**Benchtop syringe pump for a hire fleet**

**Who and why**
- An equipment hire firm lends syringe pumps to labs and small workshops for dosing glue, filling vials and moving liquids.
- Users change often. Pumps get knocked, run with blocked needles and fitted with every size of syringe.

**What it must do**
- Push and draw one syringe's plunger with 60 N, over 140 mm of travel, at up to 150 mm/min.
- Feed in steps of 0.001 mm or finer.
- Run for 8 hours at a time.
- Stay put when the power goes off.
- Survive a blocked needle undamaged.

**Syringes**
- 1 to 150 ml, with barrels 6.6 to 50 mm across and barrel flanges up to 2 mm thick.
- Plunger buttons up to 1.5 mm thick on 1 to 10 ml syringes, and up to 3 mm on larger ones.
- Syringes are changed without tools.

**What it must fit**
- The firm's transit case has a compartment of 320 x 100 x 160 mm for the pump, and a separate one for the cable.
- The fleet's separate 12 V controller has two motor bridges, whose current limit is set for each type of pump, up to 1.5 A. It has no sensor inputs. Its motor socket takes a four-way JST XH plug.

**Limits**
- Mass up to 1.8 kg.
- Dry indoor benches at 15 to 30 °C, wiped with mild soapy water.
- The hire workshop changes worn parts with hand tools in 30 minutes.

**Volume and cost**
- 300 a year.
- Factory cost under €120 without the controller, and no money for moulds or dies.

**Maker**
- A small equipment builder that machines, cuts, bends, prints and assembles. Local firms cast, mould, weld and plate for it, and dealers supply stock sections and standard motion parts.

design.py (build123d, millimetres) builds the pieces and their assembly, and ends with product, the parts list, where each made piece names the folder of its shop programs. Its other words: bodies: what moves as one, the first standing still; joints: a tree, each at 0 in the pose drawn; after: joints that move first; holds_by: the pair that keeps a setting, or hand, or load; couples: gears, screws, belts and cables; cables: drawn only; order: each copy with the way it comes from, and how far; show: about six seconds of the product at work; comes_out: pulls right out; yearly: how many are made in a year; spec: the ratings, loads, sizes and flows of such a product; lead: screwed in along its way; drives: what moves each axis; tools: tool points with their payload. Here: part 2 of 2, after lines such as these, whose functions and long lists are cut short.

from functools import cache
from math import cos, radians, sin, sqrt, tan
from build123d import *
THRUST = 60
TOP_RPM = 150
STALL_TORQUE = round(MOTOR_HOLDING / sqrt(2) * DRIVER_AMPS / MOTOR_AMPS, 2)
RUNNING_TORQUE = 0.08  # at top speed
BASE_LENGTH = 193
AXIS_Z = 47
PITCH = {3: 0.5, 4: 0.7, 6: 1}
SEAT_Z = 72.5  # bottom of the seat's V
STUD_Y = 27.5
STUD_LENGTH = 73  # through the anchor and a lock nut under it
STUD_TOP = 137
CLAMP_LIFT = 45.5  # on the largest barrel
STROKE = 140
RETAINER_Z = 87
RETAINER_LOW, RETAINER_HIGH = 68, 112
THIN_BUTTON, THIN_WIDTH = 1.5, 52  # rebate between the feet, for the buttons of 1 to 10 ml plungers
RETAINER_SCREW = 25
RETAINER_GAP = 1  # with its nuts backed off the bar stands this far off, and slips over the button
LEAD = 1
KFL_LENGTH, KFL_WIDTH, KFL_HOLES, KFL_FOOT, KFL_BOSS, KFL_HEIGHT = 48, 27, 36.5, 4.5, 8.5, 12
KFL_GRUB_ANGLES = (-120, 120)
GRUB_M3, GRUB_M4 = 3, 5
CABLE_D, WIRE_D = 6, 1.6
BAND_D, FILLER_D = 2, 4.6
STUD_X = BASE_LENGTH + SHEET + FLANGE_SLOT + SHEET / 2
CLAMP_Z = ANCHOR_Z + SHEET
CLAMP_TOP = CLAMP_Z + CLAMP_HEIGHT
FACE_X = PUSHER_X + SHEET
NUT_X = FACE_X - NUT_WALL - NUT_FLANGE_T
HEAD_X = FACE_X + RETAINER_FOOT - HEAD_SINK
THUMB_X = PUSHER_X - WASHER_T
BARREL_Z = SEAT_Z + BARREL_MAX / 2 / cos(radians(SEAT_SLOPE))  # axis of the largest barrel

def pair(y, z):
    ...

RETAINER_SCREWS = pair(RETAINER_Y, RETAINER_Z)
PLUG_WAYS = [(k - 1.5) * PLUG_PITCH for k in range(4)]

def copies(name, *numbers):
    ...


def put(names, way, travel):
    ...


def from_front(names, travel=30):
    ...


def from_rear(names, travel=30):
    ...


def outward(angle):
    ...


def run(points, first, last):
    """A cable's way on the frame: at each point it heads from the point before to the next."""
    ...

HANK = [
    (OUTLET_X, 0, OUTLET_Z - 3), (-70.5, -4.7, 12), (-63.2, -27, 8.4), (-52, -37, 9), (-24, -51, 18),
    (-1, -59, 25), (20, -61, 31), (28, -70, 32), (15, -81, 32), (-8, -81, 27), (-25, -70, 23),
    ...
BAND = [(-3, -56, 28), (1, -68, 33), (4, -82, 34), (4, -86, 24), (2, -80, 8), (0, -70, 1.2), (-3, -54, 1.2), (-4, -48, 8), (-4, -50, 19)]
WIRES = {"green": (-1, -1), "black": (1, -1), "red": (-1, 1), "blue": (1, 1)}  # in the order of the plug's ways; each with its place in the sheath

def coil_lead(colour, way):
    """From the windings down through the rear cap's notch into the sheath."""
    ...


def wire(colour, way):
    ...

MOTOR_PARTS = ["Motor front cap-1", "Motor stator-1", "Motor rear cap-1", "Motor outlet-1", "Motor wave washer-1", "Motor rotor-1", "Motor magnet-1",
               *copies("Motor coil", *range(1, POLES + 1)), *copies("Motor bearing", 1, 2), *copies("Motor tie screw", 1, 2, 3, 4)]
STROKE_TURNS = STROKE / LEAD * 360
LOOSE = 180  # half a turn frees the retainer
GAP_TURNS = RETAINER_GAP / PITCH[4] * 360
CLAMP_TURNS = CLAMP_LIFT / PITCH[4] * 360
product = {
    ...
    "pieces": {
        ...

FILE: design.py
        "Motor screw": {"bought": "ISO7045 M3x12", "finish": "nickel"},
        "Rod screw": {"bought": "ISO7045 M4x10", "finish": "zinc steel"},
        "Bearing screw": {"bought": "ISO7045 M4x20", "finish": "zinc steel"},
        "Retainer screw": {"bought": f"ISO7045 M4x{RETAINER_SCREW}", "finish": "zinc steel"},
        "Bush screw": {"bought": "ISO4762 M3x20", "material": "steel", "finish": "#80756c metal"},
        "Drive nut screw": {"bought": "ISO4762 M3x8", "finish": "blackened steel"},
        "Coupling set screw": {"bought": f"ISO4026 M4x{GRUB_M4}", "finish": "blackened steel"},
        "Collar set screw": {"bought": f"ISO4026 M3x{GRUB_M3}", "finish": "blackened steel"},
        "Nut": {"bought": "ISO4032 M4", "finish": "zinc steel"},
        "Stud": {"bought": f"ROD M4x{STUD_LENGTH}", "material": "steel", "finish": "#77726f metal"},  # studding of class 8.8
    },
    "bodies": {
        "frame": ["Base-1"],
        "spindle": ["Motor rotor-1", "Motor magnet-1", "Coupling-1", "Lead screw-1", "Flange bearing inner ring-1",
                    *copies("Coupling set screw", 1, 2, 3, 4), *copies("Collar set screw", 1, 2)],
        "carriage": ["Pusher-1", "Drive nut-1", *copies("Ball bush", 1, 2), *copies("Bush screw", *range(1, 9)), *copies("Drive nut screw", 1, 2, 3, 4)],
        "retainer height": copies("Slot washer", 1, 2),
        "retainer": ["Plunger retainer-1", *copies("Retainer screw", 1, 2)],
        "retainer nut 1": ["Thumb nut-1"],
        "retainer nut 2": ["Thumb nut-2"],
        "clamp": ["Barrel clamp-1"],
        "clamp nut 1": ["Thumb nut-3"],
        "clamp nut 2": ["Thumb nut-4"],
    },
    "joints": [
        {"name": "feed", "type": "slide", "on": "frame", "moves": "carriage", "at": [FACE_X, 0, AXIS_Z], "axis": [1, 0, 0], "range": [-STROKE, 0]},
        {"name": "spindle", "type": "hinge", "on": "frame", "moves": "spindle", "at": [KFL_FOOT, 0, AXIS_Z], "axis": [1, 0, 0], "range": [0, STROKE_TURNS]},
        {"name": "retainer lift", "type": "slide", "on": "carriage", "moves": "retainer height", "at": [FACE_X, 0, RETAINER_Z], "axis": [0, 0, 1],
         "range": [RETAINER_LOW - RETAINER_Z, RETAINER_HIGH - RETAINER_Z], "after": {"retainer nut 1": LOOSE, "retainer nut 2": LOOSE},
         "holds_by": ["Slot washer-1", "Pusher-1"]},
        {"name": "retainer gap", "type": "slide", "on": "retainer height", "moves": "retainer", "at": [FACE_X, 0, RETAINER_Z], "axis": [1, 0, 0],
         "range": [0, RETAINER_GAP], "after": {"retainer nut 1": GAP_TURNS, "retainer nut 2": GAP_TURNS}},
        *[{"name": f"retainer nut {n}", "type": "screw", "on": "retainer", "moves": f"retainer nut {n}", "at": [THUMB_X, y, z], "axis": [-1, 0, 0],
           "pitch": PITCH[4], "range": [0, (THUMB_X - HEAD_X + RETAINER_SCREW + 0.5) / PITCH[4] * 360], "comes_out": True} for n, (y, z) in enumerate(RETAINER_SCREWS, 1)],
        # The barrel bears the clamp, and the two nuts press it down; with the nuts off it lifts right off the studs
        {"name": "clamp lift", "type": "slide", "on": "frame", "moves": "clamp", "at": [STUD_X, 0, CLAMP_Z], "axis": [0, 0, 1],
         "range": [0, CLAMP_LIFT], "after": {"clamp nut 1": CLAMP_TURNS, "clamp nut 2": CLAMP_TURNS}, "holds_by": "load"},
        *[{"name": f"clamp nut {n}", "type": "screw", "on": "frame", "moves": f"clamp nut {n}", "at": [STUD_X, y, z], "axis": [0, 0, 1],
           "pitch": PITCH[4], "range": [0, (STUD_TOP - CLAMP_TOP + 0.5) / PITCH[4] * 360], "comes_out": True}
          for n, (y, z) in enumerate(pair(STUD_Y, CLAMP_TOP), 1)],
    ],
    "couples": [{"follows": "feed", "drive": "spindle", "ratio": -LEAD / 360, "between": ["Drive nut-1", "Lead screw-1"]}],
    # 150 turns a minute feed 2.5 mm/s. The screw locks itself, and the controller ends the stroke by counting steps.
    # The greased screw takes 0.55 to 0.75 N mm a newton and the seals 10 N mm, so 60 N need 0.055 N m at most. The drive gives what its driver's
    # current allows: a blocked plunger, or the end of the travel, stalls it at 105 to 145 N, and the motor stays cool against the acrylic.
    "drives": [{"joint": "spindle", "by": ["Motor stator-1", "Motor rotor-1"], "rated": RUNNING_TORQUE, "peak": STALL_TORQUE, "speed": TOP_RPM * 6, "brake": False}],
    "tools": [{"on": "Pusher-1", "at": [FACE_X, 0, RETAINER_Z], "payload_kg": round(THRUST / 9.81, 1)}],  # the rated load is a thrust along the screw, no weight
    # Supply: 12 V, 3 A from the mains adapter to the separate controller, which holds the driver, the keys and the pedal input.
    # Motor: that driver's two bridges, 0.48 A a phase at most, 1/16 step, through the 3 A plug: ways 1 and 2 (green, black) are phase A,
    # ways 3 and 4 (red, blue) phase B.
    # The pump has no mains, brake, encoder, sensor, stop button or fan, and no cable moves.
    "cables": [
        {"d": CABLE_D, "finish": "black rubber", "through": run(HANK, (0, 0, -1), (1, 0.1, -0.1))},
        {"d": FILLER_D, "finish": "white fabric", "through": run([HANK[-1], tuple(Vector(HANK[-1]) + (3, 0.3, -0.3))], (1, 0.1, -0.1), (1, 0.1, -0.1))},  # the cable's filler, where the sheath ends
        *[coil_lead(colour, way) for colour, way in zip(WIRES, PLUG_WAYS)],
        *[wire(colour, way) for colour, way in zip(WIRES, PLUG_WAYS)],
        *[{"d": BAND_D, "finish": "#e0a020 rubber", "through": run([(x + k * BAND_D, y, z) for x, y, z in BAND + BAND[:1]], (0.2, -1, 0.8), (0.2, -1, 0.8))} for k in (0, 1)],
    ],
    # Screws on acrylic go in dry and only snug: M3 0.12, M4 0.2, M6 0.6 N m. The six set screws, which turn with the spindle, have a
    # locking patch. The lead screw runs in PTFE grease.
    "order": [
        {"put": ["Base-1"]},
        {"group": "bearing wall", "steps": [
            {"put": ["Bearing plate-1"]},
            from_rear(copies("Rear standoff", 1, 2, 3, 4)),
            from_front(copies("Standoff screw", 1, 2, 3, 4)),
        ]},
        from_rear(["@bearing wall"]),
        from_rear(copies("Base screw", 1, 2)),
        from_rear(copies("Guide rod", 1, 2), 272),
        # Bushes and nut are centred by their seats, so they are screwed tight on the bench.
        {"group": "carriage", "steps": [
            {"put": ["Pusher-1"]},
            from_front(copies("Ball bush", 1, 2), 50),
            from_front(copies("Bush screw", *range(1, 9))),
            from_rear(["Drive nut-1"]),
            from_front(copies("Drive nut screw", 1, 2, 3, 4)),
            from_front(["Plunger retainer-1"]),
            from_front(copies("Retainer screw", 1, 2)),
            from_rear(copies("Slot washer", 1, 2)),
            from_rear(copies("Thumb nut", 1, 2)),
            {**from_rear(["Lead screw-1"], 30), "lead": LEAD, "at": [NUT_X, 0, AXIS_Z]},
            from_rear(["Flange bearing housing-1", "Flange bearing outer ring-1", "Flange bearing inner ring-1"], 40),
            *[put([f"Collar set screw-{n}"], outward(a), 8) for n, a in enumerate(KFL_GRUB_ANGLES, 1)],
        ]},
        from_front(["@carriage"], 252),
        {"group": "saddle", "steps": [
            {"put": ["Saddle plate-1"]},
            from_front(copies("Front standoff", 1, 2)),
            from_rear(copies("Standoff screw", 9, 10)),
        ]},
        from_front(["@saddle"], 45),
        from_front(copies("Base screw", 3, 4)),
        # The flange bearing is fixed only now, and the lead screw is its pilot: the carriage is wound back to it, so that the drive nut
        # centres it within the play of its screws, and the two nuts are run down from behind while the motor is still off.
        from_front(copies("Bearing screw", 1, 2)),
        from_rear(copies("Nut", 1, 2)),
        {"group": "drive", "steps": [
            {"put": MOTOR_PARTS},
            from_front(["Coupling-1"]),
            put(["Coupling set screw-1"], outward(0), 15),
            put(["Coupling set screw-2"], outward(-90), 15),
            from_front(["Motor plate-1"], 45),
            from_front(copies("Motor screw", 1, 2, 3, 4)),
            from_rear(["Deep retainer-1"]),
            from_rear(copies("Retainer screw", 3, 4)),
            from_front(copies("Thumb nut", 5, 6)),
        ]},
        # The rods centre the motor plate, and its register the motor. The coupling is locked to the screw last, with its helix relaxed.
        from_rear(["@drive"], 45),
        from_rear(copies("Standoff screw", 5, 6, 7, 8)),
        from_rear(copies("Rod washer", 1, 2)),
        from_rear(copies("Rod screw", 1, 2)),
        put(["Coupling set screw-3"], outward(0), 50),
        put(["Coupling set screw-4"], outward(-90), 50),
        *[step for n in (1, 2) for step in (
            {"group": f"stud {n}", "steps": [{"put": [f"Stud anchor-{n}"]}, put([f"Stud-{n}"], (0, 0, 1), 20), put([f"Nut-{n + 2}"], (0, 0, -1), 10)]},
            from_front([f"@stud {n}"], 40))],
        from_front(["End plate-1"]),
        from_front(copies("Standoff screw", 11, 12)),
        from_front(copies("Rod washer", 3, 4)),
        from_front(copies("Rod screw", 3, 4)),
        put(["Barrel clamp-1"], (0, 0, 1), 65),
        put(copies("Thumb nut", 3, 4), (0, 0, 1), 55),
        put(["Plug-1"], (0, 0, 1), 20),
    ],
    "show": [
        {"move": {"spindle": STROKE_TURNS}, "seconds": 1.5},
        {"move": {"clamp nut 1": CLAMP_TURNS / 2, "clamp nut 2": CLAMP_TURNS / 2, "retainer nut 1": GAP_TURNS, "retainer nut 2": GAP_TURNS}, "seconds": 0.7},
        {"move": {"clamp lift": CLAMP_LIFT / 2, "retainer lift": 16, "retainer gap": RETAINER_GAP}, "seconds": 0.6},
        {"move": {"retainer gap": 0}, "seconds": 0.2},
        {"move": {"retainer nut 1": 0, "retainer nut 2": 0}, "seconds": 0.3},
        {"move": {"spindle": 0}, "seconds": 3, "steady": True},
    ],
    "spec": {
        "grams": 1440, "volts": 12, "watts": 36, "rpm": TOP_RPM,  # the watts are the adapter's; the motor takes about 1
        "size": [311, None, None],
        "mates": [["Motor plate-1", "NEMA 17"]],
        "work": [{"drive": "spindle", "by": "motor", "out": "feed", "travel": STROKE, "newtons": THRUST, "rated": 1000 * RUNNING_TORQUE}],
        "loads": [{"on": "Pusher-1", "newtons": THRUST, "way": [-1, 0, 0], "at": [FACE_X, 0, BARREL_Z]},
                  {"on": "Plunger retainer-1", "newtons": THRUST, "way": [1, 0, 0], "at": [FACE_X + THIN_BUTTON, 0, RETAINER_Z]},
                  {"on": "Saddle plate-1", "newtons": THRUST, "way": [1, 0, 0], "at": [BASE_LENGTH, 0, SEAT_Z - 2]}],
    },
}
